Our packing customers still stack cartons by hand at the end of the line and cannot staff the shifts.
We want to offer a palletizing cell: a six-axis collaborative arm on a cabinet, with a gripper and an infeed conveyor. We build the arm ourselves.

1. Twelve cells a year, at a middle price. We are a small builder of special machines. Moulding dies never pay back at this number, and two fitters with a hoist assemble each cell.
2. The arm carries 25 kg at its tool face, gripper included. The tool face is ISO 9409-1-50-4-M6.
3. Cartons measure 356 x 366 x 380 mm high and weigh up to 18 kg. They arrive with the 366 side along the travel, from a line that runs 732 mm above the floor. Four must be able to queue.
4. The cell serves two Euro pallets (1,200 x 800 x 144 mm), each taking 18 cartons in three layers. A full one is changed from the operator's side while the other is filled.
5. Everything that stands on the floor, pallets included, fits in 2.3 x 3.1 m.
6. A pallet truck moves the station to another line. Its forks are 160 mm wide, 540 mm over both, and 85 mm high when lowered. The cell weighs under 800 kg without pallets and cartons.
7. The station is not anchored to the floor. It must not tip at full reach with full load, nor in a hard stop.
8. People work beside it without a fence. Contact stays within ISO/TS 15066.
9. An emergency stop drops neither arm nor carton. A trapped person can be freed with the mains off.
10. The operator teaches positions up to 4 m from the desk, with an emergency stop in hand.
11. Supply is 230 V single phase at 16 A, and air at 6 bar.
12. The hall is dusty, with occasional splashes. The arm must keep both out.

---

## How far and how high the arm must go

Three layers make a stack of 144 + 3 x 380 = 1,284 mm. The last carton has to pass over its neighbours, so I carry it with its bottom at 1,400. The carton is 380 high and the gripper 188, and the flange hangs 180 below the wrist axis. That axis is then at 2,148.

With the shoulder axis at 1,300, the wrist is 848 above it. The farthest carton, gripped a little off centre, needs about 1,232 horizontally, so the span is √(1,232² + 848²) = 1,496 mm. An upper arm of 950 and a forearm of 750 give 1,700. A fourth layer with the same clearance would need about 1,740, so three is the limit.

Full reach to the flange is √((1,700 + 180)² + 185²) = 1,889 mm. I size the drives there.

## Layout between two pallets

The arm stands in the middle, with a pallet on each side, the conveyor behind and the desk in front. The pallets' inner edges are 1,130 apart, which limits the base.

| Choice | Taken | Rival | Why the rival loses |
|---|---|---|---|
| Arm height | Fixed riser, mounting face at 930 | Lifting column | 1,496 of 1,700 mm already covers three layers; a column adds an axis for nothing |
| Base width | 1,100 | 800 | 615 kg x 9.81 x 0.40 m = 2,410 Nm, only 1.3 times the 1,920 Nm of a half-second stop |
| Support of the arm | Own pedestal, 180 x 8 tube | Cabinet frame of 40 x 3 tube | The frame is sized for sheet metal, not for an arm's moment |
| Joint sizes | Four | Largest size everywhere | About 12.6 kg more at J5 adds 12.6 x 9.81 x 1.7 = 210 Nm; J2 would hold 1,275 of its rated 1,152 Nm |
| Grip | Vacuum from above | Side clamps | Cartons stand 2 mm apart, so jaws have no room |

## Keeping an unanchored station upright

Station and arm weigh about 615 kg. About the nearer edge they resist 615 x 9.81 x 0.55 = 3,320 Nm. The loaded arm at full reach tips with about 1,065 Nm, a factor of 3.1. A stop at peak torque gives 2,390 Nm, a factor of 1.4. Horizontal inertia at shoulder height comes on top; with the arm upright it adds about 920 N x 1.3 m = 1,200 Nm and lifts an edge. So the controller spreads a stop from full speed over half a second, and slower ones over proportionally less, or the arm would press on after a touch. That leaves about 1,920 Nm, a factor of 1.7; the hard stop needs a test.

The 12 mm base plate is ballast: 1,380 x 1,100 x 12 mm of steel is 143 kg. Three U-shaped runners leave two fork openings of 235 x 95, open at the floor.

The pedestal tube, with its rounded corners, has a section modulus of about 288,000 mm³, so 2,390 Nm raises only 8 MPa. Stiffness matters more: 1,065 Nm turns its top by about 0.0001 rad, or 0.2 mm at full reach.

## Six joints, four cartridges

Each joint is a cartridge that is built and run in on the bench: torque sensor, crossed roller bearing, 160:1 strain wave gear, frameless motor, brake and two encoders. Rated torque is motor torque x 160 x 0.8. For J2 that is 9 x 128 = 1,152 Nm.

| Joint | Holds / accelerates, Nm (estimates) | Rated / peak, Nm | Brake at output, Nm |
|---|---|---|---|
| J1 | vertical axis, no weight | 1,152 / 2,390 | 1,600 |
| J2 | 1,065 / 1,850 | 1,152 / 2,390 | 1,600 |
| J3 | 375 / 570 | 461 / 840 | 720 |
| J4 | 100 / 140 | 141 / 310 | 192 |
| J5 | 9 with the tool down | 109 / 229 | 192 |
| J6 | vertical in work | 109 / 229 | 192 |

Of J2's holding torque, 25 x 9.81 x 1.88 = 461 Nm is payload; the rest is the arm. J5 depends on the tool facing down. A 25 kg load held out sideways, 558 mm from J5, would need 137 Nm of the rated 109, so the controller must bar that pose.

The torque sensor lies outboard of the bearing, so it also carries the tilting moment. In the largest size it has 32 spokes, 2.6 wide and 12 deep. Torque bends them the narrow way, with 1,152 / (32 x 0.071) = 507 N on each. Tilt meets them on edge. In a stop with peak torque and peak tilt together, spokes 9 deep would use an estimated 85% of the steel's yield, too near for the piece that holds the arm. At 12 deep they use at most 85 x 9 / 12 = 64%. Fatigue at their corners still has to be worked out. To make room, the hub screws' heads stand 2 mm out of the sensor, inside the driven link's bore.

## Wires through turning joints

A ground steel sleeve turns with each output and keeps the wires off the rotor. Each joint grips the power and bus wires that pass through it once, at its rear. The next hold lies beyond the output, so the twist spreads over a long free stretch, 355 mm at J1. The hose ends on a rotary elbow above J6, and a steel pipe takes the air on into the tool flange. The six amplifiers sit in the cabinet, so the joints need only small control boards.

## Holding a carton

Seventeen foam cells of about 929 mm² give 17 x 929 x 0.06 = 950 N at -60 kPa. An 18 kg carton weighs 177 N. Corrugated board leaks, so the vacuum that the ejector reaches on the customers' cartons has to be measured. A 1.5 mm hole feeds each cell, which limits the leak of an open one. The ejector's valve latches and keeps its state in a stop.

## Queue and pick point

The bed is 1,690 long and four cartons take 1,464. Rollers at 52 pitch put about seven under each carton. The lane is 369 wide for a 356 carton, and slots in the guide arms adjust it. Two motor rollers drive one zone each.

## Pieces at twelve a year

| Family | Material | Process | What it asks of the shape |
|---|---|---|---|
| Five arm links | aluminium A356 | sand cast, bored | one core, walls of 6 to 9; bosses 15 across need chills |
| Foot | ductile iron | sand cast, turned | draft from the sole upward |
| Covers, rings, gripper body | PA12 | powder printed | no draft; 3 to 4 mm walls on covers and body |
| Sensors, shafts, gear housings | alloy steel 42CrMo4 | turned; sensors slotted on the mill, shafts hardened and ground | round shapes with stepped seats |
| Motor housings, front flanges, tool flange | aluminium 6061-T6 | turned, drilled | holes reached from the faces or the rim |
| Base, pedestal, riser, frame | mild steel S235 | laser cut, folded or sawn, welded | arm seats faced after welding |
| Skins, panels, door, deck | steel DC01 | laser cut, folded | constant thickness |

Gears, bearings, motors, brakes, encoders, seals, controller, ejector, rollers and the teach tablet are bought.

Sheets and castings come with some square edges, and two printed covers with slivers of 0.3 to 0.4 mm. Both can cut, so every edge within reach is broken by 0.5 mm before painting, and the slivers are trimmed off after printing.

## Stopping, and getting someone out

Both emergency stops open both channels of a safety relay. The controller halts the arm, and 0.8 s later the relay cuts brake supply and motor torque. A release unit with its own battery opens one brake at a time without mains.

Tool and elbow are held to 0.25 m/s. A 25 kg load then carries ½ x 25 x 0.25² = 0.8 J. A socket takes an area scanner, which allows 2 m/s while the field is clear. But a chest pinned against a stack may take only 140 N, and cartons pass at head height. Area scanners must be standard and stop the arm before it touches anyone, with a field per pallet so that the other still fills; their layout has to be worked out. The model below has no scanners, which holds up its release.

## Assembly and service

Cartridges slide into their castings and are screwed fast through holes in the sensor. The links from shoulder to wrist are joined through slanted openings, then the covers close on foam gaskets. The base gets pedestal, controller, cabinet and deck, then the riser. The arm is hoisted onto two dowels and takes eight M12 screws from above. The controller is lifted out through the front door.

## Check against the brief

1. Volume and tooling: met, no moulding dies. Two fitters with a hoist: to be shown on the first cell. Price: not costed, which must be done before release.
2. 25 kg: met on rated holding torque with the tool down, where J2 holds about 1,065 - 25 x 9.81 x 0.18 = 1,021 of 1,152 Nm; an 18 kg carton leaves 7 kg for a gripper of about 2.5; acceleration to be tested. Tool face: met, four M6 on a 50 mm circle and a 31.5 mm pilot.
3. Cartons: size and queue met; roller tops at 732, four take 1,464 of 1,690 mm. Grip on 18 kg: to be tested.
4. Two pallets of 18: met, with 204 mm of span in hand; changing one while the other fills is to be tested with the scanners.
5. Floor: met, about 2.04 x 2.73 m of 2.3 x 3.1.
6. Forks: met, but with only 5 mm beside their inner edges. Mass: met, about 680 kg of 800.
7. Tipping: met at rest, factor 3.1; missed in a stop at peak torque, which the controller avoids; its half-second stop keeps 3,320 / 1,920 = 1.7 and is to be tested. A stop by the brakes alone, as when the mains fail, is still to be worked out.
8. Contact: missed until the scanners' layout is worked out, then to be tested; the estimate for the chest is 205 N against 280 N allowed, or 140 N if pinned.
9. Stop and release: to be tested.
10. Teaching: met, 5 m of lead for 4 m, with a stop on the tablet.
11. Supply: 3,200 W / 230 V = 13.9 A of 16, met if the power factor stays above 0.87, which the controller's maker must confirm. Air: 6 bar less about 1.5 in the arm's hose leaves 4.5 for the ejector's 4; fittings and filter take more, so the pressure is to be measured at the ejector.
12. Dust and splashes: to be tested; the seams between links have lip seals, and the covers have gaskets.

Trade-offs I accept or still have to check:

- **Pace:** with someone at the nearer pallet the arm keeps to 0.25 m/s, and the arc of about 2.2 m each way to the farther pallet takes about 18 s per carton, before lifting and lowering.
- **Torque sensors:** with spokes 12 deep the signal is about a quarter weaker than with 9.
- **Flexspline screws:** in J3, J5 and J6 they hold peak torque only with their diamond-coated shims.
- **Joint boards:** the encoders' signal levels need checking against the processor inputs.
- **Conveyor:** the roller axles fit closely at the end stop and guide arms.
- **Assembly:** lead-ins suit fitters, not robots.

design.py (build123d, millimetres) builds the pieces and their assembly, and ends with product, the parts list, where each made piece names the folder of its shop programs. Its other words: bodies: what moves as one, the first standing still; joins: how the copies of a body hold; joints: a tree, each at 0 in the pose drawn; stops: copies that meet at the end of a range; couples: gears, screws, belts and cables; order: each copy with the way it comes from, and how far; show: about six seconds of the product at work; yearly: how many are made in a year; spec: the ratings, loads, sizes and flows of such a product; drives: what moves each axis; tools: tool points with their payload; harnesses: wires and cables with their ends, holds and runs, cut to length. Part 1 of 5:

FILE: design.py
"""Carton palletizing cell: a six-axis collaborative arm of 25 kg payload on a cabinet and fork base, with gripper and infeed conveyor."""
import math
from dataclasses import dataclass
from functools import cache
from typing import NamedTuple

from build123d import *


def sin(angle):
    return math.sin(math.radians(angle))


def cos(angle):
    return math.cos(math.radians(angle))


def tan(angle):
    return math.tan(math.radians(angle))


def around(diameter, count, start=0.0):
    """Spots evenly spaced on a bolt circle."""
    return [(diameter / 2 * cos(start + 360 * k / count), diameter / 2 * sin(start + 360 * k / count)) for k in range(count)]


def corners(x, y, centre=(0, 0)):
    """Four spots, x and y to either side of a centre."""
    return [(centre[0] + i * x, centre[1] + j * y) for i in (-1, 1) for j in (-1, 1)]


# ---------------------------------------------------------------- Standards and fits
PITCH = {3: 0.5, 4: 0.7, 5: 0.8, 6: 1, 8: 1.25, 10: 1.5, 12: 1.75}
TAP_DRILL = {3: 2.5, 4: 3.3, 5: 4.2, 6: 5, 8: 6.8, 10: 8.5, 12: 10.2}
CLEAR = {3: 3.4, 4: 4.5, 5: 5.5, 6: 6.6, 8: 9, 10: 11, 12: 13.5}  # ISO 273, medium
HEAD = {3: 5.5, 4: 7, 5: 8.5, 6: 10, 8: 13, 10: 16, 12: 18}  # ISO 4762
KEY = {3: 2.5, 4: 3, 5: 4, 6: 5, 8: 6, 10: 8, 12: 10}
BUTTON_HEAD = {4: (7.6, 2.2, 2.5), 5: (9.5, 2.75, 3), 6: (10.5, 3.3, 4)}  # ISO 7380: across, high, key
WASHER = {4: (9, 0.8), 5: (10, 1), 6: (12, 1.6), 8: (16, 1.6), 12: (24, 2.5)}  # ISO 10673, captive: across, thick
DRILL_POINT = 140
LEAD = 0.5  # lead-in chamfer
CLOSE, SLIP, EASY, BOND = 0.02, 0.04, 0.12, 0.3  # play on the diameter: ground pilots that centre the gear, other pilots, pilots in castings, glue under printed pieces
PRESS, SHRINK = 0.02, 0.04  # interference: dowels, hubs on the rotor shaft
RIVET_NUT = {4: (6, 10), 5: (7, 12), 6: (9, 14)}  # hole, length
FOAM_GASKET, GASKET_GAP, GASKET_STOP = 2, 1.3, 8  # closed-cell foam, squeezed 35% when the bosses round the screws seat
PANEL_THREAD, PANEL_HOLE, KEY_NOTCH = 22, 22.3, (3.2, 24.1)  # IEC 60947-5-1; the notch for devices that are turned: wide, over the hole
LOCK_FLATS = 20  # DIN 43668 quarter-turn lock

# ---------------------------------------------------------------- Arm: axes and pose
MOUNT_Z = 930
SHOULDER_HEIGHT, UPPER_ARM_LENGTH, FOREARM_LENGTH, WRIST_OFFSET, FLANGE_DISTANCE = 370, 950, 750, 185, 180
UPPER_ARM_OFFSET = 308
SWING, LIFT, LEAN = 10.5, 19, 17  # the arm from -y, the upper arm from level, the forearm from plumb
SEAM = 1  # gap between two links

UP, ALONG = Vector(0, 0, 1), Vector(1, 0, 0)
OUTWARD, SIDEWAYS = Vector(sin(SWING), -cos(SWING), 0), Vector(-cos(SWING), -sin(SWING), 0)
UPPER_WAY, FORE_WAY = OUTWARD * cos(LIFT) + UP * sin(LIFT), OUTWARD * sin(LEAN) - UP * cos(LEAN)
SHOULDER_AT = UP * (MOUNT_Z + SHOULDER_HEIGHT)
ELBOW_AT = SHOULDER_AT + UPPER_WAY * UPPER_ARM_LENGTH
KNUCKLE_AT = ELBOW_AT + FORE_WAY * FOREARM_LENGTH
WRIST_AT = KNUCKLE_AT + SIDEWAYS * WRIST_OFFSET
FLANGE_AT = WRIST_AT - UP * FLANGE_DISTANCE
FOOT_PLACE, TOOL_PLACE = Pos(0, 0, MOUNT_Z), Pos(FLANGE_AT)

# ---------------------------------------------------------------- Drive cartridges
BALL_WIDTH, END_TURNS, PILOT_DEPTH, GEAR_PILOT = 7, 6, 4, 3
WAVE_HEIGHT, WAVE_STRIP, WAVE_PRELOAD = 2, (1.7, 0.5), 0.3  # spring behind the floating bearing; it is drawn this far into it
SNAP_RING, SNAP_GROOVE, SNAP_LAND = (2.3, 1.5), 0.5, 1.5  # lugless rings at the fixed bearing: wide, thick; they are picked to 0.02 of play
SQUEEZE = 0.25  # of the O-rings round the gear's grease
SLEEVE_WALL, SLEEVE_EDGE, MOUTH_LENGTH, MOUTH_RIM = 1, 0.3, 4, 5
GAUGE_EYE = (3.6, 1.6, 0.6, 2.5)  # strain relief on the turning side: across, hole, slit, long
# Both encoders are nonius rings with poles 1.5 wide, each read from its own side of the board. Their field falls to an eighth with each
# millimetre: 3 mm further off, the other ring gives 0.2% of the wanted field, which is under 0.01 degrees.
POLE_WIDTH, TRACK_PITCH, ENCODER_CHIP, ENCODER_GAP, OUTPUT_RING = 1.5, 3.6, 0.9, 0.5, 3
SPACER_HEIGHT, BOARD_THICK, BRIDGE_LEGS, GROMMET_LENGTH = 6, 1.6, 8, 6
WIRE_SLOT, WIRE_SLOT_ANGLE = 5, 242  # board and bridge come off the harness sideways
SEAL_LIP = 0.2  # a lip is drawn this much under its shaft
SHIM, LEAD_HOLE, GEAR_EFFICIENCY, MOTOR_OVERLOAD = 0.2, 7, 0.8, 2.2
CONVERTER = (11, 8, 1.6)  # potted on the strain gauge foil
FOIL_TRACK, FOIL_THICK, GAUGE_BOND, GAUGE_TAB = 2.5, 0.4, 0.02, 2.5  # a tab reaches this far past the spokes' middle depth
SPOKE_ROOT = 0.8  # radius of the turned corners at both ends of the torque sensor's spokes


@dataclass(eq=False)
class Drive:
    """One size of cartridge. Its z runs backward from the output face; widths across are diameters."""
    size: int  # of the strain wave set
    ratio: int
    average: int  # Nm that the gear bears without end
    peak: int  # and in starting and stopping
    watts: int
    motor_torque: float
    brake_torque: float
    outside: int  # output bearing and gear housing
    circle: int  # main bolt circle
    bolt: int
    count: int
    sensor: tuple  # across, thick
    window: tuple  # between the sensor's spokes: inner radius, a spoke's length and width, corner radius
    bearing: tuple  # bore, raceway, wide
    hub: tuple  # bolt circle, count
    gear: tuple  # across, long, circular spline's width, cup
    boss: tuple  # of the flexspline: across, bolt circle, screw
    sleeve: tuple  # outside, then its seal's outside and width
    shaft: tuple  # journal, bore, ball bearing's outside, encoder ring's bore
    shaft_seal: tuple  # outside, wide
    seal: tuple  # outside, wide
    flanges: tuple  # thickness: front flange, motor housing, seat in the casting, driven link
    motor: tuple  # housing, stator, rotor, stator's length
    brake: tuple  # across, wide, screw
    board: tuple  # across, hole, pole pairs of its encoder rings
    cord: float  # of the O-rings round the gear's grease
    lengths: dict  # of its screws and dowels
    grams: dict

    def __post_init__(self):
        self.rated = min(round(self.motor_torque * self.ratio * GEAR_EFFICIENCY), self.average)
        self.utmost = min(round(MOTOR_OVERLOAD * self.motor_torque * self.ratio * GEAR_EFFICIENCY), self.peak)
        self.cavity = max(self.gear[3], self.bearing[1]) + 2  # clears the cup and the inner ring
        self.pilot = self.cavity + 2 * self.cord + 1  # of the gear housing in the output bearing
        self.track = 2 * self.board[2] * POLE_WIDTH / math.pi  # the encoders' outer track
        self.encoder = round(self.track + 3)
        self.spokes = 2 * self.count  # one on each side of every link screw
        self.z_mouth = self.bolt + 1  # where the cable sleeve begins
        self.z_recess = self.bolt - 2  # leaves deep spokes; the hub screws' heads stand out into the driven link's bore
        self.z_bearing = self.sensor[1] + 1
        self.z_housing = self.z_bearing + self.bearing[2]
        self.z_hub = self.z_housing + 3
        self.z_flange = self.z_housing + 1 + self.gear[1]
        self.z_spline = self.z_flange - self.gear[2]
        self.z_shaft = self.z_spline - 4
        self.z_motor = self.z_flange + self.flanges[0]
        self.z_seat = self.z_motor + self.flanges[1]
        self.z_heads = self.z_seat - 1 - self.lengths["tie"]
        self.z_front_ball = self.z_flange + 2 + self.shaft_seal[1]
        self.z_boss = self.z_front_ball + BALL_WIDTH + SNAP_RING[1] + SNAP_LAND
        self.z_stator = self.z_front_ball + BALL_WIDTH + 1
        self.z_rear_ball = self.z_stator + self.motor[3] + 2
        self.z_lead = self.z_rear_ball - 4
        self.z_spring = self.z_rear_ball + BALL_WIDTH
        self.z_brake = self.z_spring + WAVE_HEIGHT + 2
        self.z_spacer = self.z_brake + self.brake[1]
        self.z_board = self.z_spacer + SPACER_HEIGHT
        self.z_bridge = self.z_board + BOARD_THICK
        self.z_sleeve_end = self.z_bridge + ENCODER_CHIP + ENCODER_GAP + OUTPUT_RING
        self.z_grommet = self.z_bridge + BRIDGE_LEGS
        self.spots = around(self.circle, self.count)
        self.tie_spots = self.spots[::self.count // 4]
        self.mount_spots = [spot for spot in self.spots if spot not in self.tie_spots]
        self.dowel_spot, *self.link_spots = around(self.circle, self.count, 180 + 180 / self.count)
        self.eye_spot = (SLEEVE_WALL + 1 - self.sleeve[0] / 2, 0)
        self.hub_spots = around(*self.hub, 180 / self.hub[1])
        self.boss_spots = around(self.boss[1], 8)
        self.brake_spots = around(self.brake[0] - 2 * self.brake[2] - 2, 4)
        self.board_spots = around(self.board[0] - 8, 4, 45)


# With 25 kg at full reach J2 holds 1065 Nm, J3 375 and J4 up to 100; reaching full speed in half a second takes 1850, 570 and 140.
# Their brakes hold 1600, 720 and 190 Nm. In a stop at peak torque the output bearings of J1 and J4 keep a static safety of 2.3 and 2.6.
LARGE = Drive(size=58, ratio=160, average=1570, peak=2390, watts=2000, motor_torque=9, brake_torque=10, outside=200, circle=175, bolt=8, count=16,
              sensor=(196, 18), window=(66, 10, 2.6, 3.5), bearing=(90, 146, 25), hub=(112, 12), gear=(195, 76, 25, 147), boss=(96, 66, 12),
              sleeve=(35, 42, 4), shaft=(50, 40, 65, 49), shaft_seal=(60, 5), seal=(215, 7), flanges=(8, 10, 20, 14),
              motor=(156, 146, 96, 40), brake=(120, 22, 4), board=(92, 43, 64), cord=1.5,
              lengths=dict(mount=130, tie=110, hub=25, boss=30, link=30, brake=25, dowel=16),
              grams=dict(inner=1900, outer=2500, flex=900, spline=2300, wave=1500, stator=2600, rotor=950, brake=1400, disc=250, ring=30, shim=6))
MEDIUM = Drive(size=40, ratio=160, average=586, peak=840, watts=1200, motor_torque=3.6, brake_torque=4.5, outside=150, circle=120, bolt=6, count=12,
               sensor=(142, 15), window=(45, 7, 2.1, 2.5), bearing=(60, 98, 20), hub=(76, 12), gear=(135, 53, 17, 98), boss=(66, 44, 8),
               sleeve=(28, 35, 4), shaft=(40, 31, 52, 39), shaft_seal=(47, 5), seal=(162, 7), flanges=(7, 10, 15, 12),
               motor=(108, 100, 66, 34), brake=(94, 22, 4), board=(92, 43, 64), cord=1.5,
               lengths=dict(mount=95, tie=80, hub=20, boss=20, link=25, brake=25, dowel=14),
               grams=dict(inner=680, outer=1400, flex=320, spline=830, wave=550, stator=1050, rotor=380, brake=800, disc=130, ring=40, shim=2.5))
BROAD = Drive(size=32, ratio=160, average=281, peak=484, watts=550, motor_torque=1.1, brake_torque=1.2, outside=130, circle=115, bolt=5, count=12,
              sensor=(128, 15), window=(43, 8, 1.1, 2.5), bearing=(60, 96, 20), hub=(76, 12), gear=(126, 44, 14, 81), boss=(66, 40, 6),
              sleeve=(16, 22, 3), shaft=(25, 18, 37, 20), shaft_seal=(32, 4), seal=(142, 7), flanges=(6, 8, 10, 10),
              motor=(84, 76, 48, 26), brake=(64, 16, 3), board=(64, 18, 32), cord=1.5,
              lengths=dict(mount=80, tie=70, hub=20, boss=16, link=20, brake=20, dowel=12),
              grams=dict(inner=650, outer=800, flex=170, spline=750, wave=290, stator=430, rotor=125, brake=270, disc=40, ring=14, shim=2.5))
SMALL = Drive(size=25, ratio=160, average=140, peak=229, watts=430, motor_torque=0.85, brake_torque=1.2, outside=95, circle=75, bolt=4, count=12,
              sensor=(90, 12), window=(26.5, 5, 1.1, 1.7), bearing=(35, 60, 15), hub=(45, 8), gear=(85, 37, 10, 61), boss=(40, 27, 4),
              sleeve=(16, 22, 3), shaft=(25, 18, 37, 20), shaft_seal=(32, 4), seal=(105, 5), flanges=(6, 7, 10, 8),
              motor=(66, 60, 40, 26), brake=(64, 16, 3), board=(64, 18, 32), cord=1,
              lengths=dict(mount=70, tie=60, hub=16, boss=10, link=16, brake=20, dowel=10),
              grams=dict(inner=200, outer=420, flex=80, spline=200, wave=140, stator=260, rotor=75, brake=270, disc=40, ring=14, shim=0.8))
DRIVES = (LARGE, MEDIUM, BROAD, SMALL)


@dataclass(eq=False)
class Joint:
    name: str
    drive: Drive
    face: Plane  # the output face; its normal points to the motor
    proud: int  # how far the cartridge stands out of its own link
    mouth: int  # bore of that link's mouth
    speed: int
    ways: dict  # the holes of its grommet, a quarter turn apart; the hose slides in those that are wider than it
    core: int = 0  # a hole in the grommet's middle, in which the air pipe turns

    def way(self, name):
        return around((self.drive.sleeve[0] + self.core) / 2 - SLEEVE_WALL, 4)[list(self.ways).index(name)]


J1 = Joint("J1", LARGE, Plane(UP * (MOUNT_Z + 62), ALONG, UP), 61, 206, 80, dict(power=7.8, bus=3.6, gauge=1.6, hose=3.9))
J2 = Joint("J2", LARGE, Plane(SHOULDER_AT + SIDEWAYS * 250, UPPER_WAY, -SIDEWAYS), 77, 214, 80, dict(J1.ways, power=4.8))
J3 = Joint("J3", MEDIUM, Plane(ELBOW_AT + SIDEWAYS * 205, UPPER_WAY, -SIDEWAYS), 87, 156, 120, J2.ways)
J4 = Joint("J4", BROAD, Plane(ELBOW_AT + FORE_WAY * 146, -SIDEWAYS, FORE_WAY), 52, 133, 180, dict(power=3.8, hose=4.6, gauge=1.6, bus=3.6))
J5 = Joint("J5", SMALL, Plane(KNUCKLE_AT + SIDEWAYS * 130, UP, -SIDEWAYS), 20, 104, 180, dict(bus=3.6, power=2.4, gauge=1.6, hose=4.6))
J6 = Joint("J6", SMALL, Plane(WRIST_AT - UP * 151, -ALONG, UP), 20, 104, 180, dict(power=0, hose=0, gauge=1.6, bus=2), 8)
JOINTS = (J1, J2, J3, J4, J5, J6)

# ---------------------------------------------------------------- Links
# A link lies in its XY plane. A row is one section: its throat, its back, half its thickness, and how full its back is (2 is an ellipse).
SHOULDER_ROWS = (
    (173, 118, 173, -118, 118, 2), (154, 118, 123, -118, 118, 2), (141, 118, 70, -118, 118, 2.1),
    (133, 119, 15, -118, 118, 2.4), (128, 121, -40, -115, 117, 2.8), (125, 123, -85, -102, 117, 3),
    (122, 126, -110, -65, 116, 2.8), (120, 130, -116, -12, 116, 2.4), (118, 137, -116, 42, 116, 2.1),
    (116, 149, -116, 96, 116, 2), (116, 168, -116, 147, 116, 2), (116, 195, -116, 195, 116, 2))
UPPER_ARM_ROWS = (
    (134, 118, 134, -118, 118, 2), (128, 119, 90, -119, 119, 2), (122, 121, 45, -121, 120, 2),
    (117, 124, 0, -121, 121, 2), (113, 128, -46, -112, 121, 2), (110, 133, -86, -86, 121, 2),
    (107, 139, -112, -46, 120, 2), (105, 146, -121, 0, 118, 2), (103, 157, -119, 50, 114, 2),
    (100, 175, -112, 105, 108, 2), (96, 206, -103, 168, 100, 2), (91, 258, -93, 244, 92, 2),
    (85, 330, -85, 330, 85, 2), (81, 420, -81, 420, 81, 2), (79, 510, -79, 510, 79, 2),
    (80, 600, -80, 600, 80, 2), (82, 685, -83, 688, 83, 2), (85, 752, -86, 768, 86, 2),
    (88, 795, -89, 838, 89, 2), (92, 819, -92, 898, 91, 2), (97, 833, -92, 950, 92, 2),
    (103, 843, -80, 996, 93, 2), (111, 851, -46, 1030, 93, 2), (121, 857, 0, 1042, 92, 2),
    (134, 860, 50, 1041, 91, 2), (149, 862, 99, 1040, 90, 2), (168, 862, 145, 1039, 89, 2), (189, 862, 189, 1038, 88, 2))
ELBOW_ROWS = (
    (118, 88, 118, -88, 88, 2), (110, 88, 80, -88, 88, 2), (103, 89, 40, -88, 88, 2), (97, 91, 0, -87, 88, 2.1),
    (93, 94, -35, -82, 88, 2.2), (90, 97, -64, -63, 88, 2.2), (87, 100, -82, -35, 88, 2.2), (85, 105, -88, 3, 87, 2.1),
    (83, 113, -88, 48, 86, 2), (82, 125, -85, 95, 83, 2), (81, 142, -81, 142, 81, 2))
FOREARM_ROWS = (
    (110, 63, 110, -63, 63, 2), (102, 63, 74, -68, 66, 2), (95, 64, 37, -75, 71, 2), (89, 66, 0, -79, 76, 2.1),
    (85, 69, -32, -75, 79, 2.2), (82, 72, -60, -58, 81, 2.2), (79, 76, -79, -32, 81, 2.2), (76, 83, -86, 2, 81, 2.1),
    (74, 94, -85, 42, 80, 2), (72, 115, -80, 90, 76, 2), (70, 153, -75, 145, 72, 2), (67, 210, -69, 210, 68, 2),
    (66, 280, -66, 280, 66, 2), (67, 350, -67, 350, 67, 2), (70, 420, -70, 420, 70, 2), (73, 486, -73, 486, 73, 2), (77, 552, -77, 552, 77, 2))
WRIST_ROWS = (
    (74, 63, 74, -63, 63, 2), (72, 63, 50, -68, 65, 2), (69, 64, 26, -75, 69, 2), (67, 65, -1, -79, 73, 2),
    (65, 66, -31, -74, 76, 2.1), (64, 68, -58, -57, 77, 2.1), (63, 70, -76, -31, 77, 2.1), (62, 74, -82, 0, 75, 2),
    (61, 80, -77, 35, 70, 2), (60, 90, -66, 70, 63, 2), (59, 103, -59, 103, 59, 2))
COVER_WALL, COVER_SCREW, COVER_SCREW_LENGTH, COVER_SEAT = 3, 4, 12, 4
BOSS_RADIUS, BOSS_DEPTH, TIE_BAR = 7.5, 18, 12


@dataclass(eq=False)
class Opening:
    """A slanted service opening: the knee it sits on, the way it faces, its distance from the knee's centre, and its screws on one side."""
    centre: tuple
    angle: int
    offset: int
    screws: tuple

    def __post_init__(self):
        self.face = Plane(self.centre, (-sin(self.angle), cos(self.angle), 0), (cos(self.angle), sin(self.angle), 0)).offset(self.offset)
        self.spots = [(u, side * w) for u, w in self.screws for side in (-1, 1)]


@dataclass(eq=False)
class Link:
    rows: tuple
    wall: int
    place: Location
    openings: tuple
    seats: tuple = ()  # joints whose cartridge it houses
    sockets: tuple = ()  # joints whose output it is bolted to
    neck: tuple = ()  # under the green ring: joint, radius, then the ring's radius at both ends
    bars: tuple = ()  # cast across the hollow; the harness is tied to them
    earthed: tuple = ()  # spots for an earth screw in its first socket's flange

    def at(self, joint):
        """A joint's output face in the link's own coordinates."""
        return Plane(self.place.inverse() * joint.face.location)


def laid(origin, x_way, y_way):
    return Plane(origin, x_way, x_way.cross(y_way)).location


KNEE = (0, 0, 0)
SHOULDER = Link(SHOULDER_ROWS, 8, laid(SHOULDER_AT, SIDEWAYS, -UP), (Opening(KNEE, 225, 0, ((95, 90), (-20, 107), (-120, 67))),),
                seats=(J2, J1), neck=(J1, 111, 115, 113))
UPPER_ARM = Link(UPPER_ARM_ROWS, 9, laid(SHOULDER_AT + SIDEWAYS * UPPER_ARM_OFFSET, -SIDEWAYS, UPPER_WAY),
                 (Opening(KNEE, 210, 20, ((75, 83), (-75, 96))),
                  Opening((0, UPPER_ARM_LENGTH, 0), 145, 0, ((55, 76), (-55, 69)))), sockets=(J2, J3), bars=((-10, 220), (-10, 730)),
                 earthed=((0, LARGE.circle / 2),))
ELBOW = Link(ELBOW_ROWS, 7, laid(ELBOW_AT, SIDEWAYS, FORE_WAY), (Opening(KNEE, 225, 8, ((45, 70), (-75, 54))),),
             seats=(J3,), sockets=(J4,), neck=(J4, 77, 81, 79), bars=((0, 60),))
FOREARM = Link(FOREARM_ROWS, 7, laid(KNUCKLE_AT, SIDEWAYS, -FORE_WAY), (Opening(KNEE, 225, 4, ((45, 59), (-45, 66))),),
               seats=(J5, J4), bars=((-20, 130),))
WRIST = Link(WRIST_ROWS, 6, laid(WRIST_AT, -SIDEWAYS, -UP), (Opening(KNEE, 225, 0, ((40, 58), (-45, 59))),),
             seats=(J6,), sockets=(J5,), neck=(J6, 55, 59, 57))
RING_SEAM, RING_SEAM_ANGLE = (1, 0.5), -35  # across the elbow's ring: wide, deep

# ---------------------------------------------------------------- Foot and connector box
FOOT_RADIUS, FOOT_FLANGE, FOOT_NECK, FOOT_FLARE, FOOT_ROOM = 135, 25, 111, 80, 100
FOOT_HEIGHT = J1.face.origin.Z - MOUNT_Z + J1.proud - SEAM
FOOT_CIRCLE, FOOT_SEAT, FOOT_SPOTFACE = 248, FOOT_FLANGE + 2, 20
FOOT_SPOTS = around(FOOT_CIRCLE, 4, 35) + around(FOOT_CIRCLE, 4, 55)  # eight M12 from above; their key passes the shoulder
FOOT_DOWEL, DOWEL_DEPTH, DOWEL_SLOT, FOOT_DOWELS = 10, 14, 12, around(236, 2, 90)  # the second stands in a slot
FOOT_CORD, FOOT_GROOVE = 3, 2.3  # O-ring under the sole
PAD_X, PAD_WIDTH, PAD_HEIGHT = 125, 112, 112
PAD_POCKET, PAD_WINDOW = (76, 84, 15), (60, 32)  # wide, high, deep
PAD_SILL = 8
BOX_SIZE, BOX_DEPTH, BOX_WALL, BOX_CORNER, POCKET_CORNER = 106, 36, 5, 6, 9
BOX_ROOM, BOX_REBATE, BOX_GASKET = (80, 96), (3, 0.8), 1  # the rebate: wide, deep
BOX_FACE = Plane((PAD_X, 0, PAD_HEIGHT / 2), (0, 1, 0), (1, 0, 0))
BOX_SPOTS = corners(47, 46)
POWER_SPOT, SIGNAL_SPOT, AIR_SPOT = (-16, 2), (20, -4), (22, 32)
POWER_NOSE, POWER_PITCH, POWER_FLANGE, POWER_NUT = 34.9, 1.41, (41.3, 2.5), 40.5  # MIL-DTL-5015, shell 22: 1 3/8-18 UNEF
POWER_SCREWS = corners(15.9, 15.9)
SIGNAL_NOSE, NOSE, COUPLING, PLUG_LENGTH = 12, 16, 10, 56  # M12 circular connector
BOX_EARTH = Plane((-BOX_SIZE / 2, -32, 14), UP, (-1, 0, 0))

# ---------------------------------------------------------------- Tool flange (ISO 9409-1-50-4-M6) and gripper
TOOL_RADIUS, TOOL_ROOM, TOOL_FLOOR = 55, 58, 17
ISO_CIRCLE, ISO_PILOT, ISO_PILOT_DEPTH, ISO_DOWEL = 50, 31.5, 5, (-25, 0)
TOOL_AIR, TOOL_SOCKET = (60, 10), (0, 21)  # ports in its rim: angle, height
PORT_FLAT = 53
PIPE, PIPE_BORE, PIPE_LENGTH, PIPE_SPIGOT = 7, 4, 175, (6, 6)  # takes the air through J6 and turns with the flange
UNION_THREAD, UNION_BORE, UNION_BODY, UNION_NECK, UNION_PORT = 5, 2.5, 10, 3.5, (18, 13)  # rotary elbow on its top; the port: out, up
TOOL_THREAD, TOOL_PITCH, TOOL_NOSE = 8, 1, 8  # IEC 61076-2-104: mounting and coupling thread
NECK_LENGTH, NECK_FLANGE, NECK_WAIST, NECK_PLATE = 66, 66, 30, 8
MANIFOLD_SIZE, MANIFOLD_CENTRE, MANIFOLD_THICK, MANIFOLD_CORNER = (100, 88), (-15, -9), 14, 24
AIRWAY_X, AIRWAY_END = -12, -44
PORT_CORD, PORT_GROOVE, AIR_RING, VACUUM_RING = 2.5, 1.9, 6, 16  # O-rings at the ejector's two ports
TOWER_TOP = -NECK_LENGTH - MANIFOLD_THICK
PAD_SIZE, PAD_CORNER, PAD_TAPER = (304, 170), 72, 10
BODY_TOP, BODY_BOTTOM, BODY_WALL, TOWER_WASHER = -120, -172, 4, 4
SUCTION_THICK, FOAM_THICK = 6, 10
GRIP_Z = BODY_BOTTOM - SUCTION_THICK - FOAM_THICK
RIB_PITCH, RIB_THICK, RIB_GAP = 60, 3, 5  # across the chamber; the air passes under them
WASHER_SIZE = (70, 70)  # under the tower
BODY_SPOTS, BODY_POSTS = corners(101, 52) + corners(122, 22), corners(RIB_PITCH, 20)
SUCTION_CELL = (30, 32)  # seventeen of them lift 950 N at -60 kPa
SUCTION_SPOTS = [(40 * i, 40 * j) for i in range(-3, 4) for j in (-1, 0, 1) if abs(i) < 3 or j == 0]
EJECTOR_SIZE, EJECTOR_AT = (100, 32), (-30, -50)
EJECTOR_SPOTS = [(EJECTOR_AT[0] + x, EJECTOR_AT[1] + 6) for x in (-42, 42)]

# ---------------------------------------------------------------- Base, pedestal and riser
BASE_LENGTH, BASE_WIDTH, BASE_TOP, BASE_PLATE = 1380, 1100, 135, 12
RUNNER_WIDTH, RUNNER_SHEET, FORK_HEIGHT = 210, 5, 95
RUNNER_Y = (-(BASE_WIDTH - RUNNER_WIDTH) / 2, 0, (BASE_WIDTH - RUNNER_WIDTH) / 2)
LOCATOR_X, LOCATOR_SPOTS = -645, [(0, -60), (0, -20)]
DECK_TOP, SHEET, HEAVY_SHEET = 800, 2, 3
DECK_UNDER = DECK_TOP - HEAVY_SHEET
SOLE_SIZE, SOLE_THICK, HEAD_SIZE, HEAD_THICK = (420, 480), 20, 330, 20
COLUMN, COLUMN_WALL, GUSSET = 180, 8, (110, 300, 10)
SOLE_SPOTS = corners(180, 210) + corners(180, 70) + corners(60, 210)
RISER_SIZE, RISER_CORNER, RISER_WALL, RISER_TOP, RISER_BOTTOM = 300, 16, 8, 20, 15
RISER_SPOTS = corners(120, 120) + around(240, 4)

# ---------------------------------------------------------------- Cabinet
CABINET_FRONT, CABINET_REAR, CABINET_SIDE, CABINET_CORNER = 645, -625, 338, 90
DESK_X, DESK_SLOPE = 540, 32
TUBE, TUBE_WALL, POST_X, CROSS_RAIL_X = 40, 3, 436, (-330, 345)  # frame
POST_Y = CABINET_SIDE - SHEET - TUBE / 2
SILL_WIDTH, SILL_THICK = 80, 8
SILL_Y, SILL_SPOTS = CABINET_SIDE - SHEET - SILL_WIDTH / 2, [(-385, 22), (0, 22), (385, 22)]
DECK_SCREWS_X = (-380, 0, 380)
PANEL_SIZE, PANEL_Z, PANEL_GAP, PANEL_SPOTS = (896, 500), 440, 1.5, corners(POST_X, 234)
DOOR_SIZE, DOOR_Z, DOOR_GAP, DOOR_RETURN = (440, 508), 414, 3, 18
LOCK_Y, LOCK_Z, HANDLE_Z, HANDLE_SIZE = -194, (190, 630), 533, (36, 92)
HINGE_AXIS, HINGE_Z, DOOR_OPEN = (CABINET_FRONT - 8, DOOR_SIZE[0] / 2 - 8), (250, 578), 108
STRIKE, CAM_PLAY = (12, 30, 470), 0.6
FAN_Y, FAN_Z, FAN_CUTOUT, FAN_SPOTS = 125, 600, 124, corners(68, 68)
GLAND_Z, GLAND_THREAD = 230, 16
REAR_PORTS = {name: (x, GLAND_Z) for name, x in (("mains", -150), ("conveyor", -70), ("network", 70), ("switch", 140), ("air", 210))}
AIR_UNIT_AT, AIR_UNIT_SPOTS = (105, 420), [(-45, 0), (45, 0)]  # outside, on the rear wall
SCANNER_SPOT = (-215, GLAND_Z)  # socket for an area scanner
RELEASE_FACE = Plane((503, CABINET_SIDE, 620), -ALONG, (0, 1, 0))  # brake release unit, round the corner from the desk
RELEASE_PLATE, RELEASE_BODY, RELEASE_DEPTH, RELEASE_SPOTS = (80, 160), (64, 110), 70, corners(24, 70)
ENTRY_AT, ENTRY_SIZE, ENTRY_THICK = (252, 5), (120, 140), 5
ENTRY_HOLES = {"power": (288, 14, 13.5), "signal": (284, 38, 6.3), "air": (294, 56, 5.7), "earth": (230, -48, 3.6)}  # x, y, bore
LAMP_SPOTS, PALLET_BUTTON_SPOTS = [(502, -248), (502, 248)], [(-20, -205), (-20, 205)]
CONTROL_Y = {"Reset button": -175, "Start button": -85, "Stop button": 5, "Emergency stop": 95, "Isolator": 200}
CONTROL_DOWN = 66  # along the slope
DECK_FACE = Plane.XY.offset(DECK_TOP)
DESK_FACE = Plane((DESK_X, 0, DECK_TOP), (cos(DESK_SLOPE), 0, -sin(DESK_SLOPE)), (sin(DESK_SLOPE), 0, cos(DESK_SLOPE)))
DOOR_FACE = Plane.YZ.offset(CABINET_FRONT)
REAR_FACE = Plane((CABINET_REAR, 0, 0), (0, -1, 0), (-1, 0, 0))
AIR_UNIT_FACE = Plane(REAR_FACE.location * Pos(AIR_UNIT_AT))
TABLET_SIZE, TABLET_THICK, TABLET_TILT, SCREEN_SIZE = (272, 196), 30, 15, (228, 146)
TABLET_FACE = Plane((480, 0, 930), (0, 1, 0), (cos(TABLET_TILT), 0, sin(TABLET_TILT)))  # the middle of its back
TABLET_SPOTS = corners(37.5, 37.5)  # VESA 75
HOLDER_WALL, CRADLE_FLOOR, CRADLE_LIP = 4, 8, 6
HOLDER_FRONT = TABLET_THICK + BOND + 3
TABLET_HUMP, HUMP_AT, ENABLING_AT = (44, 40, 20), (100, 88), (-95, 78)  # on the tablet's back; the hump stands above its edge
STOP_POD, STOP_FACE = (40, 18, 40), Plane((0, 82, -20), ALONG, (0, 1, 0))  # the pendant's stop faces up, behind the top edge
CRADLE_WIDTH, CRADLE_X, CRADLE_SPOTS = 220, (405, 548), corners(30, 92, (455, 0))
TABLET_LEAD, DECK_EARTH_SPOT, DOOR_EARTH_SPOT = (385, 75), (495, 170), (170, 470)
REEL_AT, REEL_Z, REEL_DRUM, REEL_WIDTH, REEL_MOUTH = (407, 165), 670, 200, 64, 720  # under the deck
REEL_SPOTS = corners(18, 43, REEL_AT)

# Controller and electrical plate
CONTROLLER_SIZE, CONTROLLER_X, CONTROLLER_SPOTS = (280, 410, 370), 370, corners(150, 150)
CONTROLLER_TOP = BASE_TOP + CONTROLLER_SIZE[2]
PLATE_SIZE, PLATE_SPOTS, RAIL_SPOTS = (2 * POST_Y + 24, 170), corners(POST_Y, 65), [(-190, 0), (230, 0)]
PLATE_FACE = Plane((POST_X + TUBE / 2 + SHEET, 0, 620), (0, 1, 0), (1, 0, 0))
# Feed-through terminals in their order along the rail, with one clamp above and one below. Neighbours of one name are bridged, PE also to the rail.
POLES = {"Control terminals": ("RUN", "CARTON", "24V", "24V", "24V", "0V", "0V", "0V", "24VM"),
         "Mains terminals": ("L2", "L2", "N2", "N2", "PE", "PE", "PE", "N", "L")}
POLE_PITCH = 6
RAIL_UNITS = {"Control terminals": (-130, 66, 56, 45), "Safety relay": (-45, 45, 99, 90), "Power supply": (20, 55, 100, 90),
              "Mains terminals": (110, 66, 56, 45), "Breaker": (190, 36, 85, 70)}  # y, wide, high, deep
EARTH_SPOT = (265, -50)

# ---------------------------------------------------------------- Conveyor, pallets and cartons
CONVEYOR_X, CONVEYOR_WIDTH, CONVEYOR_Y, CONVEYOR_LENGTH = -1095, 470, -380, 1690
RAIL_BOTTOM, RAIL_TOP, RAIL_FLANGE, TIE_ROD = 615, 724, 35, 16
ROLLER, ROLLER_Z, ROLLER_PITCH, ROLLER_COUNT, AXLE = 40, 712, 52, 32, 8
ROLLER_Y = [ROLLER_PITCH * (k - (ROLLER_COUNT - 1) / 2) for k in range(ROLLER_COUNT)]
BELT, BELT_X = 5, (-205, -190)
ZONE, MOTOR_AT, MOTOR_STUB = ROLLER_COUNT // 2, (7, 24), 12  # two zones, each with a motor roller in its middle
LEG_Y, LEG_SIZE, BLOCK_SIZE, LEG_FOOT = (-490, 560), (30, 100), (70, 240, 40), (56, 210, 5)
LEG_TOP, BRACE_Z, BRACE_SIZE = 610, 440, (30, 70)
GRID_HOLE, GRID_PITCH, GRID_Z, LEG_GRID_Z = 6.6, ROLLER_PITCH // 2, (640, 662, 684), range(100, 501, 50)  # rows of holes for accessories
BRACKET_SPOTS, BRACKET_LEG_SPOTS = [(-65, 660), (65, 660)], [(0, 540), (0, 585)]
GUIDE_Y, GUIDE_TOP, GUIDE_REACH, GUIDE_SCREW_Z = (-650, 78, 754), 780, 95, (655, 685)
GUIDE_WIDTH, GUIDE_THICK = 30, 6
DRIVER_Y, DRIVER_SPOTS = 300, [(-150, 640), (150, 640)]
EYE_Y, EYE_Z = 806, 752
CONVEYOR_PLACE = Pos(CONVEYOR_X, CONVEYOR_Y, 0)
PALLET_SIZE, PALLET_Y = (1200, 800, 144), 965  # EN 13698-1
CARTON_SIZE, CARTON_GAP = (356, 366, FLANGE_AT.Z + GRIP_Z - PALLET_SIZE[2]), 2
FULL_CORNER, OPEN_CORNER = (508, 595), (580, -610)  # where each stack begins


# ================================================================ Shared features
class Holes(NamedTuple):
    """Like holes that go into a face, against its normal. Kinds: drilled, tapped, reamed, and flat for counterbores."""
    face: Plane
    spots: list
    d: float
    depth: float
    kind: str = "drilled"
    blind: bool = False
    fine: float = 0  # the pitch of a fine thread

    @property
    def pitch(self):
        return self.fine or PITCH[self.d]

    @property
    def drill(self):
        if self.kind == "tapped":
            return self.d - self.fine if self.fine else TAP_DRILL[self.d]
        return round(self.d - 0.2, 1) if self.kind == "reamed" else self.d

    @property
    def drill_depth(self):
        return self.depth + self.blind * (2 * self.pitch if self.kind == "tapped" else self.kind == "reamed")


def top(z):
    return Plane.XY.offset(z)


def turned_over(face, spots):
    """The same spots on the back of a face."""
    return Plane(face.origin, face.x_dir, -face.z_dir), [(x, -y) for x, y in spots]


def chamfered(outline):
    """The corners of an outline; a third number at a corner is its chamfer."""
    points = []
    for k, (r, z, *size) in enumerate(outline):
        neighbours = [Vector(outline[i % len(outline)][:2]) - Vector(r, z) for i in (k - 1, k + 1)]
        points += [(r + way.X / way.length * size[0], z + way.Y / way.length * size[0]) for way in neighbours] if size else [(r, z)]
    return points


def half_section(outline, face=Plane.XY):
    """The sketch of a round piece: (radius, z) about a face's normal."""
    with BuildSketch(Plane(face.origin, face.x_dir, -face.y_dir)) as sketch:
        Polygon(*chamfered(outline), align=None)
    return sketch.sketch


def turn(outline, face=Plane.XY, mode=Mode.ADD):
    revolve(half_section(outline, face), Axis(face.origin, face.z_dir), mode=mode)


def ring(bore, outside, start, end, edge=LEAD):
    return [(bore / 2, start, edge), (outside / 2, start, edge), (outside / 2, end, edge), (bore / 2, end, edge)]


def drill(*groups):
    for holes in groups:
        outline = [(0, 0), (holes.d / 2, 0), (holes.d / 2, -holes.depth)]
        if holes.drill_depth > holes.depth:
            outline += [(holes.drill / 2, -holes.depth), (holes.drill / 2, -holes.drill_depth)]
        with BuildPart(mode=Mode.PRIVATE) as cutter:
            turn(outline + [(0, -holes.drill_depth - holes.blind * holes.drill / 2 / tan(DRILL_POINT / 2))])
        with Locations(holes.face), Locations(*holes.spots):
            add(cutter.part, mode=Mode.SUBTRACT)


def pad(face, size, height, corner=0, spots=((0, 0),), mode=Mode.ADD):
    """Extrudes rectangles of a size, or circles of a diameter, from a face."""
    with BuildSketch(face) as sketch, Locations(*spots):
        if not isinstance(size, tuple):
            Circle(size / 2)
        elif corner:
            RectangleRounded(*size, corner)
        else:
            Rectangle(*size)
    extrude(sketch.sketch, height, mode=mode)


def pocket(face, size, depth, corner=0, spots=((0, 0),)):
    pad(face, size, -depth, corner, spots, Mode.SUBTRACT)


def grown(size, by):
    return tuple(side + 2 * by for side in size)


class Fold(NamedTuple):
    """A folded sheet: the middle line of its section on a face, and its length along that face's normal."""
    face: Plane
    path: list
    length: float
    thick: float
    radius: float


def fold(sheet):
    with BuildSketch(sheet.face) as sketch:
        with BuildLine():
            FilletPolyline(*sheet.path, radius=sheet.radius + sheet.thick / 2)
        trace(line_width=sheet.thick)
    extrude(sketch.sketch, sheet.length, dir=sheet.face.z_dir)


def box_tube(size, wall, length):
    """Hollow section to EN 10219, along z."""
    pad(Plane.XY, size, length, 2 * wall)
    pocket(top(length), grown(size, -wall), length, wall)


# ================================================================ Standard parts
@cache
def make_cap_screw(d, length):
    with BuildPart() as screw:
        turn([(0, -length), (d / 2, -length, 0.4), (d / 2, 0), (HEAD[d] / 2, 0), (HEAD[d] / 2, d, d / 10), (0, d)])
        with BuildSketch(top(d)):
            RegularPolygon(KEY[d] / 2, 6, major_radius=False)
        extrude(amount=-0.55 * d, mode=Mode.SUBTRACT)
    return screw.part


@cache
def make_washer_screw(d, length):
    """Socket screw with a captive hardened washer, ISO 10644; the washer bears on z = 0."""
    across, thick = WASHER[d]
    with BuildPart() as screw:
        pad(Plane.XY, across, thick)
        add(Pos(0, 0, thick) * make_cap_screw(d, length))
    return screw.part


@cache
def make_button_screw(d, length):
    across, high, key = BUTTON_HEAD[d]
    with BuildPart() as screw:
        turn([(0, -length), (d / 2, -length, 0.4), (d / 2, 0), (across / 2, 0), (across * 0.45, 0.4 * high), (key * 0.65, high), (0, high)])
        with BuildSketch(top(high)):
            RegularPolygon(key / 2, 6, major_radius=False)
        extrude(amount=-0.6 * high, mode=Mode.SUBTRACT)
    return screw.part


@cache
def make_dowel(d, length):
    with BuildPart() as dowel:
        turn([(0, 0), (d / 2, 0, d / 10), (d / 2, length, d / 10), (0, length)])
    return dowel.part


@cache
def make_nut(d, across, high):
    with BuildPart() as nut:
        with BuildSketch():
            RegularPolygon(across / 2, 6, major_radius=False)
            Circle(d / 2, mode=Mode.SUBTRACT)
        extrude(amount=high)
    return nut.part


@cache
def make_rivet_nut(d):
    """Flush-head blind rivet nut; the bulge that its setting raises behind the wall is left off"""
    hole, length = RIVET_NUT[d]
    with BuildPart() as nut:
        turn([(d / 2, -length), (hole / 2, -length, LEAD), (hole / 2, 0), (CLEAR[d] / 2, 0), (CLEAR[d] / 2, d + 2 - length), (d / 2, d + 2 - length)])
    return nut.part


def make_o_ring(bore, cord):
    with BuildPart() as seal:
        Torus((bore + cord) / 2, cord / 2)
    return seal.part


def make_tube_plug(size):
    """Its ribs are drawn as one plain skirt"""
    with BuildPart() as plug:
        pad(Plane.XY, size, 3, 2 * TUBE_WALL)
        pad(Plane.XY, grown(size, PRESS - TUBE_WALL), -12, TUBE_WALL)
        pocket(Plane.XY, grown(size, -2 * TUBE_WALL), 12, 1)
    return plug.part


@cache
def make_lip_seal(shaft, outside, wide):
    lip, middle = (shaft - SEAL_LIP) / 2, (shaft + outside) / 4
    with BuildPart() as seal:
        turn([(lip + 0.8, 0), (outside / 2, 0, LEAD), (outside / 2, wide, LEAD), (middle + 0.4, wide), (middle, wide / 3),
              (middle - 0.4, wide - 0.5), (lip, wide - 0.5), (lip, wide - 1.5)])
    return seal.part


# ================================================================ Drive cartridge: bought parts
# The gear maker supplies each set with its output bearing and thin seal, drilled to one bolt circle and grooved for O-rings.
def inner_ring_holes(d):
    """Blind, so that no grease creeps along the screws."""
    return [Holes(*turned_over(top(d.z_bearing), d.hub_spots), d.bolt, d.z_recess + d.lengths["hub"] - d.z_bearing + 2, "tapped", True)]


def gear_grooves(d):
    """Where the O-rings' grooves begin: behind the outer ring, and before and behind the circular spline. All lie inside the bolt circle."""
    deep = d.cord * (1 - SQUEEZE)
    return [d.z_housing - deep, d.z_spline, d.z_flange - deep]


def cut_groove(d, bore, start):
    inner, outer, end = bore / 2, bore / 2 + d.cord + 0.5, start + d.cord * (1 - SQUEEZE)
    turn([(inner, start), (outer, start), (outer, end), (inner, end)], mode=Mode.SUBTRACT)


def make_output_inner_ring(d):
    with BuildPart() as inner:
        turn(ring(d.bearing[0], d.bearing[1] - 0.1, d.z_bearing, d.z_housing))
        cut_groove(d, d.bearing[0], d.z_bearing)
        drill(*inner_ring_holes(d))
    return inner.part


def make_output_outer_ring(d):
    race, pilot, floor = d.bearing[1] / 2, d.pilot / 2, d.z_housing - GEAR_PILOT - 0.3
    with BuildPart() as outer:
        turn([(race, d.z_bearing), (d.outside / 2, d.z_bearing, LEAD), (d.outside / 2, d.z_housing, LEAD),
              (pilot, d.z_housing, LEAD), (pilot, floor), (race, floor)])
        cut_groove(d, d.pilot, gear_grooves(d)[0])
        drill(Holes(top(d.z_housing), d.spots, CLEAR[d.bolt], d.bearing[2]), Holes(top(d.z_heads), d.spots, HEAD[d.bolt] + 1, d.z_heads))
    return outer.part


def make_flexspline(d):
    cup, boss, hub, bore, floor = d.gear[3] / 2, d.boss[0] / 2, d.bearing[0] / 2, d.sleeve[0] / 2 + 1, d.z_hub + d.boss[2]
    with BuildPart() as spline:
        turn([(bore, d.z_hub), (hub, d.z_hub), (hub, d.z_hub - 2), (boss, d.z_hub - 2), (boss, floor - 1), (cup, floor - 1, LEAD),
              (cup, d.z_flange - 1), (cup - 1, d.z_flange - 1), (cup - 1, floor), (bore, floor)])
        drill(Holes(top(floor), d.boss_spots, CLEAR[d.boss[2]], d.boss[2]))
    return spline.part

def make_friction_shim(d):
    """Its diamond coat lets the flexspline's screws carry the peak torque by friction."""
    with BuildPart() as shim:
        pad(top(d.z_hub), d.bearing[0] - LEAD, -SHIM)
        drill(Holes(top(d.z_hub), [(0, 0)], d.sleeve[0] + 2, SHIM), Holes(top(d.z_hub), d.boss_spots, CLEAR[d.boss[2]], SHIM))
    return shim.part


def make_circular_spline(d):
    with BuildPart() as spline:
        turn(ring(d.gear[3] + 0.2, d.gear[0], d.z_spline, d.z_flange))
        for start in gear_grooves(d)[1:]:
            cut_groove(d, d.pilot, start)
        drill(Holes(top(d.z_flange), d.spots, CLEAR[d.bolt], d.gear[2]))
    return spline.part


def make_wave_generator(d):
    bore, rim = (d.shaft[0] - 1) / 2, d.gear[3] / 2 - 1.1
    with BuildPart() as cam:
        turn([(bore, d.z_shaft, LEAD), (bore + 5, d.z_shaft, LEAD), (bore + 5, d.z_spline + 3), (0.75 * rim, d.z_spline + 3), (0.75 * rim, d.z_spline),
              (rim, d.z_spline, 1), (rim, d.z_flange - 1, LEAD), (bore, d.z_flange - 1, 0.2)])
    return cam.part


def make_ball_inner_ring(d):
    """With the row of balls drawn as a rib"""
    with BuildPart() as inner:
        turn(ring(d.shaft[0], d.shaft[0] + 3.8, 0, BALL_WIDTH, 0.3))
        turn(ring(d.shaft[0] + 1, d.shaft[0] + 8, 2, BALL_WIDTH - 2))
    return inner.part


def make_ball_outer_ring(d):
    with BuildPart() as outer:
        turn(ring(d.shaft[0] + 3.9, d.shaft[2], 0, BALL_WIDTH, 0.3))
        turn(ring(d.shaft[0] + 1, d.shaft[0] + 8.1, 1.95, BALL_WIDTH - 1.95), mode=Mode.SUBTRACT)
    return outer.part


def stack_ends(d):
    """Where the stator's laminations begin and end."""
    return d.z_stator + END_TURNS - 2, d.z_stator + d.motor[3] - END_TURNS


def make_stator(d):
    outside, bore, (start, end) = d.motor[1] / 2, d.motor[2] / 2 + 0.5, stack_ends(d)
    with BuildPart() as stator:
        turn(ring(2 * bore, 2 * outside, start, end))
        turn(ring(2 * bore + 2, 2 * outside - 5, d.z_stator, d.z_stator + d.motor[3], 1))
    return stator.part


def make_rotor(d):
    with BuildPart() as rotor:
        turn(ring(d.shaft[0] + 3, d.motor[2], *stack_ends(d)))
    return rotor.part


def brake_holes(d):
    return [Holes(top(d.z_spacer), d.board_spots, 3, 10, "tapped")]


def make_brake(d):
    """End plate, armature, and magnet body with coil and springs: the disc runs in the slot between the first two."""
    bore, slot, outside = d.shaft[0] / 2 + 4, d.brake[0] / 2 - 2 * d.brake[2] - 2, d.brake[0] / 2
    with BuildPart() as brake:
        turn([(bore, d.z_brake), (outside, d.z_brake, LEAD), (outside, d.z_spacer, LEAD), (bore, d.z_spacer),
              (bore, d.z_brake + 5.1), (slot, d.z_brake + 5.1), (slot, d.z_brake + 1.9), (bore, d.z_brake + 1.9)])
        drill(*brake_holes(d), Holes(top(d.z_spacer), d.brake_spots, CLEAR[d.brake[2]], d.brake[1]),
              Holes(top(d.z_spacer), d.brake_spots, HEAD[d.brake[2]] + 0.5, d.brake[2] + 0.5))
    return brake.part


def make_brake_disc(d):
    """The disc floats on the splines of its hub; both are drawn as one"""
    with BuildPart() as disc:
        turn(ring(d.shaft[0] - 1, d.shaft[0] + 6, d.z_brake, d.z_spacer + 1, 0.2))
        turn(ring(d.shaft[0] + 2, d.brake[0] - 4 * d.brake[2] - 6, d.z_brake + 2, d.z_brake + 5, 0.2))
    return disc.part


def make_encoder_ring(d):
    """Its tracks face the board's underside; a gauge sets the gap while it is bonded."""
    with BuildPart() as scale_ring:
        turn(ring(rotor_shaft_seats(d)[-1][0] + SLIP, d.encoder, d.z_spacer + 1, d.z_board - ENCODER_CHIP - ENCODER_GAP, 0.2))
    return scale_ring.part


def make_output_encoder_ring(d):
    """Rides on the cable sleeve with its tracks toward the board's top, and gives the joint's own angle."""
    with BuildPart() as scale_ring:
        turn(ring(d.sleeve[0] + SLIP, d.encoder, d.z_sleeve_end - OUTPUT_RING, d.z_sleeve_end, 0.2))
    return scale_ring.part


def make_wave_spring(d):
    """Its waves preload both rotor bearings with 60 to 90 N and take up the stack's tolerance."""
    (wide, thick), radius, waves = WAVE_STRIP, d.shaft[2] / 2 - 0.3, round(d.shaft[2] / 8)
    crest, trough, half = d.z_spring - WAVE_PRELOAD, d.z_spring + WAVE_HEIGHT - thick, radius * sin(180 / waves)
    wave = [(-half - LEAD, trough), (-0.8 * half, trough), (-0.15 * half, crest), (0.15 * half, crest), (0.8 * half, trough), (half + LEAD, trough)]
    with BuildPart() as spring:
        for k in range(waves):
            with BuildSketch(Plane.YZ.rotated((0, 0, 360 * k / waves)).offset(radius + 1)):
                Polygon(*wave, *((x, z + thick) for x, z in wave[::-1]), align=None)
            extrude(amount=(radius - wide) * cos(180 / waves) - radius - 1 - LEAD)
        turn(ring(2 * (radius - wide), 2 * radius, crest - 1, trough + 2), mode=Mode.INTERSECT)
    return spring.part


def snap_grooves(d):
    """Mouth, root, start and end of the grooves at the fixed bearing: in the front flange behind it, and in the shaft before it."""
    wide, back = SNAP_RING[1] + CLOSE, d.z_front_ball + BALL_WIDTH
    return [(d.shaft[2], d.shaft[2] + 2 * SNAP_GROOVE, back, back + wide), (d.shaft[0], d.shaft[0] - 2 * SNAP_GROOVE, d.z_front_ball - wide, d.z_front_ball)]


def snap_section(groove, play=0.0):
    mouth, root, start, end = groove
    edge = root / 2 + math.copysign(SNAP_RING[0], mouth - root)
    return [(root / 2, start + play / 2), (edge, start + play / 2), (edge, end - play / 2), (root / 2, end - play / 2)]


def make_snap_ring(groove):
    """The two rings take the wave generator's rearward thrust, 830 N at most, from shaft to bearing and from bearing to flange."""
    with BuildPart() as snap:
        turn(snap_section(groove, CLOSE))
        pocket(top(groove[3]), (4 * SNAP_RING[0], 5), groove[3], spots=[(groove[1] / 2, 0)])
    return snap.part


def make_strain_bridge(d):
    """Two channels on one foil ring, each with its own converter. Four tabs fold into windows a quarter turn apart and line both spokes there.
    Their gauges lie along the spokes' flanks at mid depth, 15 degrees into the inner corners: torque stretches one flank and shortens the other,
    while tilt, weight and warmth strain both alike and cancel."""
    (inner, long, _, _), track = d.window, (d.hub[0] - HEAD[d.bolt]) / 2 - LEAD
    with BuildPart() as foil:
        for inset, mode in ((GAUGE_BOND, Mode.ADD), (FOIL_THICK, Mode.SUBTRACT)):
            with BuildPart(mode=Mode.PRIVATE) as tab:
                extrude(sensor_window(d, inset), (d.sensor[1] - d.z_recess) / 2 + GAUGE_TAB + FOIL_THICK, dir=UP)
                chamfer(tab.edges().group_by(Axis.Z)[-1], LEAD)  # its tip is turned in, as a lead-in
            with Locations(top(d.z_recess - FOIL_THICK)), PolarLocations(0, 4):
                add(tab.part, mode=mode)
        pad(Plane.XY, 2 * inner + long, d.z_bearing, mode=Mode.INTERSECT)
        with BuildSketch(top(d.z_recess)):
            Circle(track)
            for angle in (0, 90):
                Rectangle(2 * inner + FOIL_THICK, FOIL_TRACK, rotation=angle)
            Circle(track - FOIL_TRACK, mode=Mode.SUBTRACT)
        extrude(amount=-FOIL_THICK)
        pad(top(d.z_recess), CONVERTER[:2], -CONVERTER[2], 1, around(2 * inner - CONVERTER[0], 2))
    return foil.part


def make_grommet(joint):
    """Phases, bus, gauge lead and hose each have a hole; the slits that they are laid in by are left off"""
    with BuildPart() as grommet:
        radius = joint.drive.sleeve[0] / 2 + 0.15
        turn([(0, 0), (radius, 0, LEAD), (radius, GROMMET_LENGTH, LEAD), (0, GROMMET_LENGTH)])
        drill(*(Holes(top(GROMMET_LENGTH), [joint.way(name)], bore, GROMMET_LENGTH) for name, bore in joint.ways.items() if bore))
        if joint.core:
            pocket(top(GROMMET_LENGTH), joint.core, GROMMET_LENGTH)
    return grommet.part


def make_lead_bush():
    with BuildPart() as bush:
        turn(ring(5.6, LEAD_HOLE + 0.2, -4.3, -0.3, 0.2))
    return bush.part


# ================================================================ Drive cartridge: made parts
def spoke_roots(d):
    """The turned inside corners next to the spokes: of the recess in front, and of the hub behind."""
    return (d.window[0] + d.window[1] + 1, d.z_recess), (d.window[0] - 1, d.sensor[1])


def torque_sensor_outline(d):
    bore, spigot, ((recess, _), (hub, _)) = (d.sleeve[0] + SLIP) / 2, (d.bearing[0] - PRESS) / 2, spoke_roots(d)
    seat = d.sleeve[0] / 2 + MOUTH_RIM  # the sleeve's mouth is sunk into the hub
    return [(bore, d.z_mouth, LEAD), (seat, d.z_mouth), (seat, d.z_recess), (recess, d.z_recess), (recess, 0, 0.3), ((d.sensor[0] - EASY) / 2, 0, 1), ((d.sensor[0] - EASY) / 2, d.sensor[1], LEAD),
            (hub, d.sensor[1]), (hub, d.z_bearing), (spigot, d.z_bearing), (spigot, d.z_hub - SHIM, LEAD), (bore, d.z_hub - SHIM, 0.3)]


def torque_sensor_holes(d):
    return [Holes(*turned_over(top(0), d.spots), HEAD[d.bolt] + 0.6, d.sensor[1]),  # the mounting screws pass here
            Holes(*turned_over(top(0), d.link_spots), d.bolt, d.sensor[1], "tapped"),
            Holes(*turned_over(top(0), [d.dowel_spot]), d.bolt - PRESS, d.sensor[1], "reamed"),
            Holes(*turned_over(top(d.z_recess), d.hub_spots), CLEAR[d.bolt], d.z_bearing - d.z_recess),
            Holes(top(d.z_hub - SHIM), d.boss_spots, d.boss[2], d.lengths["boss"] - d.boss[2] + 3, "tapped", True)]


def sensor_window(d, inset=0.0):
    """The window that lies across +x, between two spokes with parallel flanks."""
    (inner, long, wide, corner), half = d.window, 180 / d.spokes
    apex = (wide / 2 + inset) / sin(half)
    with BuildSketch(mode=Mode.PRIVATE) as window:
        Polygon((apex, 0), *((apex + d.circle, side * d.circle * tan(half)) for side in (-1, 1)), align=None)
        Circle(inner + long - inset, mode=Mode.INTERSECT)
        Circle(inner + inset, mode=Mode.SUBTRACT)
        flanks = window.edges().filter_by(GeomType.LINE)
        fillet(flanks.vertices(), corner - inset)
    return window.sketch


def make_torque_sensor(d):
    """Two bolt rings joined by a wheel of spokes; its hub carries the bearing and the flexspline. The spokes are narrow, so that torque bends them,
    and many and deep, because they also carry the joint's tilting moment. Cut from quenched and tempered bar of 30 HRC, and calibrated once gauged."""
    with BuildPart() as sensor:
        with BuildSketch(Plane.XZ) as section:
            Polygon(*chamfered(torque_sensor_outline(d)), align=None)
            fillet([section.vertices().sort_by_distance(root)[0] for root in spoke_roots(d)], SPOKE_ROOT)
        revolve(axis=Axis.Z)
        with BuildSketch(), PolarLocations(0, d.spokes):
            add(sensor_window(d))
        extrude(amount=d.sensor[1], dir=UP, mode=Mode.SUBTRACT)
        drill(*torque_sensor_holes(d))
    return sensor.part


def gear_housing_outline(d):
    bore, pilot, seat = d.cavity / 2, (d.pilot - CLOSE) / 2, (d.gear[0] + CLOSE) / 2
    return [(bore, d.z_housing - GEAR_PILOT), (pilot, d.z_housing - GEAR_PILOT, LEAD), (pilot, d.z_housing), (d.outside / 2, d.z_housing, LEAD),
            (d.outside / 2, d.z_flange + 3, LEAD), (seat, d.z_flange + 3, LEAD), (seat, d.z_spline), (bore, d.z_spline, LEAD)]


def gear_housing_holes(d):
    return [Holes(*turned_over(top(d.z_housing), d.spots), CLEAR[d.bolt], d.z_spline - d.z_housing)]


def make_gear_housing(d):
    with BuildPart() as housing:
        turn(gear_housing_outline(d))
        drill(*gear_housing_holes(d))
    return housing.part


def front_flange_outline(d):
    """Its rim shares one bore with the circular spline, and its bearing is pressed in: the wave generator runs within 0.02 of the spline's centre."""
    seal, ball, floor, back = d.shaft_seal[0] / 2, (d.shaft[2] - PRESS / 2) / 2, d.z_flange + d.shaft_seal[1], d.z_front_ball + BALL_WIDTH
    rim, spigot, nose = d.gear[0] / 2, (d.motor[1] + SLIP - CLOSE) / 2, min(ball + 3, d.motor[2] / 2 + 0.5)
    return [(seal, d.z_flange, LEAD), (rim, d.z_flange, LEAD), (rim, d.z_motor, LEAD), (spigot, d.z_motor), (spigot, d.z_motor + 2, LEAD),
            (ball + 4, d.z_motor + 2), (ball + 4, back, LEAD), (nose, back), (nose, d.z_boss, 0.3), (ball, d.z_boss, 0.3), (ball, d.z_front_ball),
            (seal, d.z_front_ball), (seal, d.z_front_ball - 0.8), (seal - 1, d.z_front_ball - 0.8), (seal - 1, floor), (seal, floor)]


def front_flange_holes(d):
    return [Holes(*turned_over(top(d.z_flange), d.spots), CLEAR[d.bolt], d.flanges[0])]


def make_front_flange(d):
    with BuildPart() as flange:
        turn(front_flange_outline(d))
        turn(snap_section(snap_grooves(d)[0]), mode=Mode.SUBTRACT)
        drill(*front_flange_holes(d))
    return flange.part


def motor_housing_outline(d):
    rim, barrel, seat, ball = (d.gear[0] - EASY) / 2, d.motor[0] / 2, (d.motor[1] + SLIP) / 2, (d.shaft[2] + CLOSE) / 2
    shoulder, floor = stack_ends(d)[1], d.z_spring + WAVE_HEIGHT
    return [(seat, d.z_motor, LEAD), (rim, d.z_motor, LEAD), (rim, d.z_seat, 1), (barrel, d.z_seat), (barrel, d.z_brake, 1), (ball - 2, d.z_brake),
            (ball - 2, floor), (ball, floor), (ball, d.z_rear_ball, LEAD), (seat - 1.5, d.z_rear_ball), (seat - 1.5, shoulder), (seat, shoulder)]


def motor_housing_holes(d):
    front, thick = top(d.z_motor), d.flanges[1]
    return [Holes(*turned_over(front, d.mount_spots), CLEAR[d.bolt], thick), Holes(*turned_over(front, d.tie_spots), d.bolt, thick, "tapped"),
            Holes(*turned_over(front, [d.dowel_spot]), d.bolt - PRESS, thick, "reamed"),
            Holes(top(d.z_brake), d.brake_spots, d.brake[2], d.z_brake - d.z_rear_ball, "tapped"),
            Holes(Plane.YZ.offset(d.motor[0] / 2), [(0, d.z_lead)], LEAD_HOLE, (d.motor[0] - d.motor[1]) / 2 + 2)]  # motor leads


def make_motor_housing(d):
    with BuildPart() as housing:
        turn(motor_housing_outline(d))
        drill(*motor_housing_holes(d))
    return housing.part
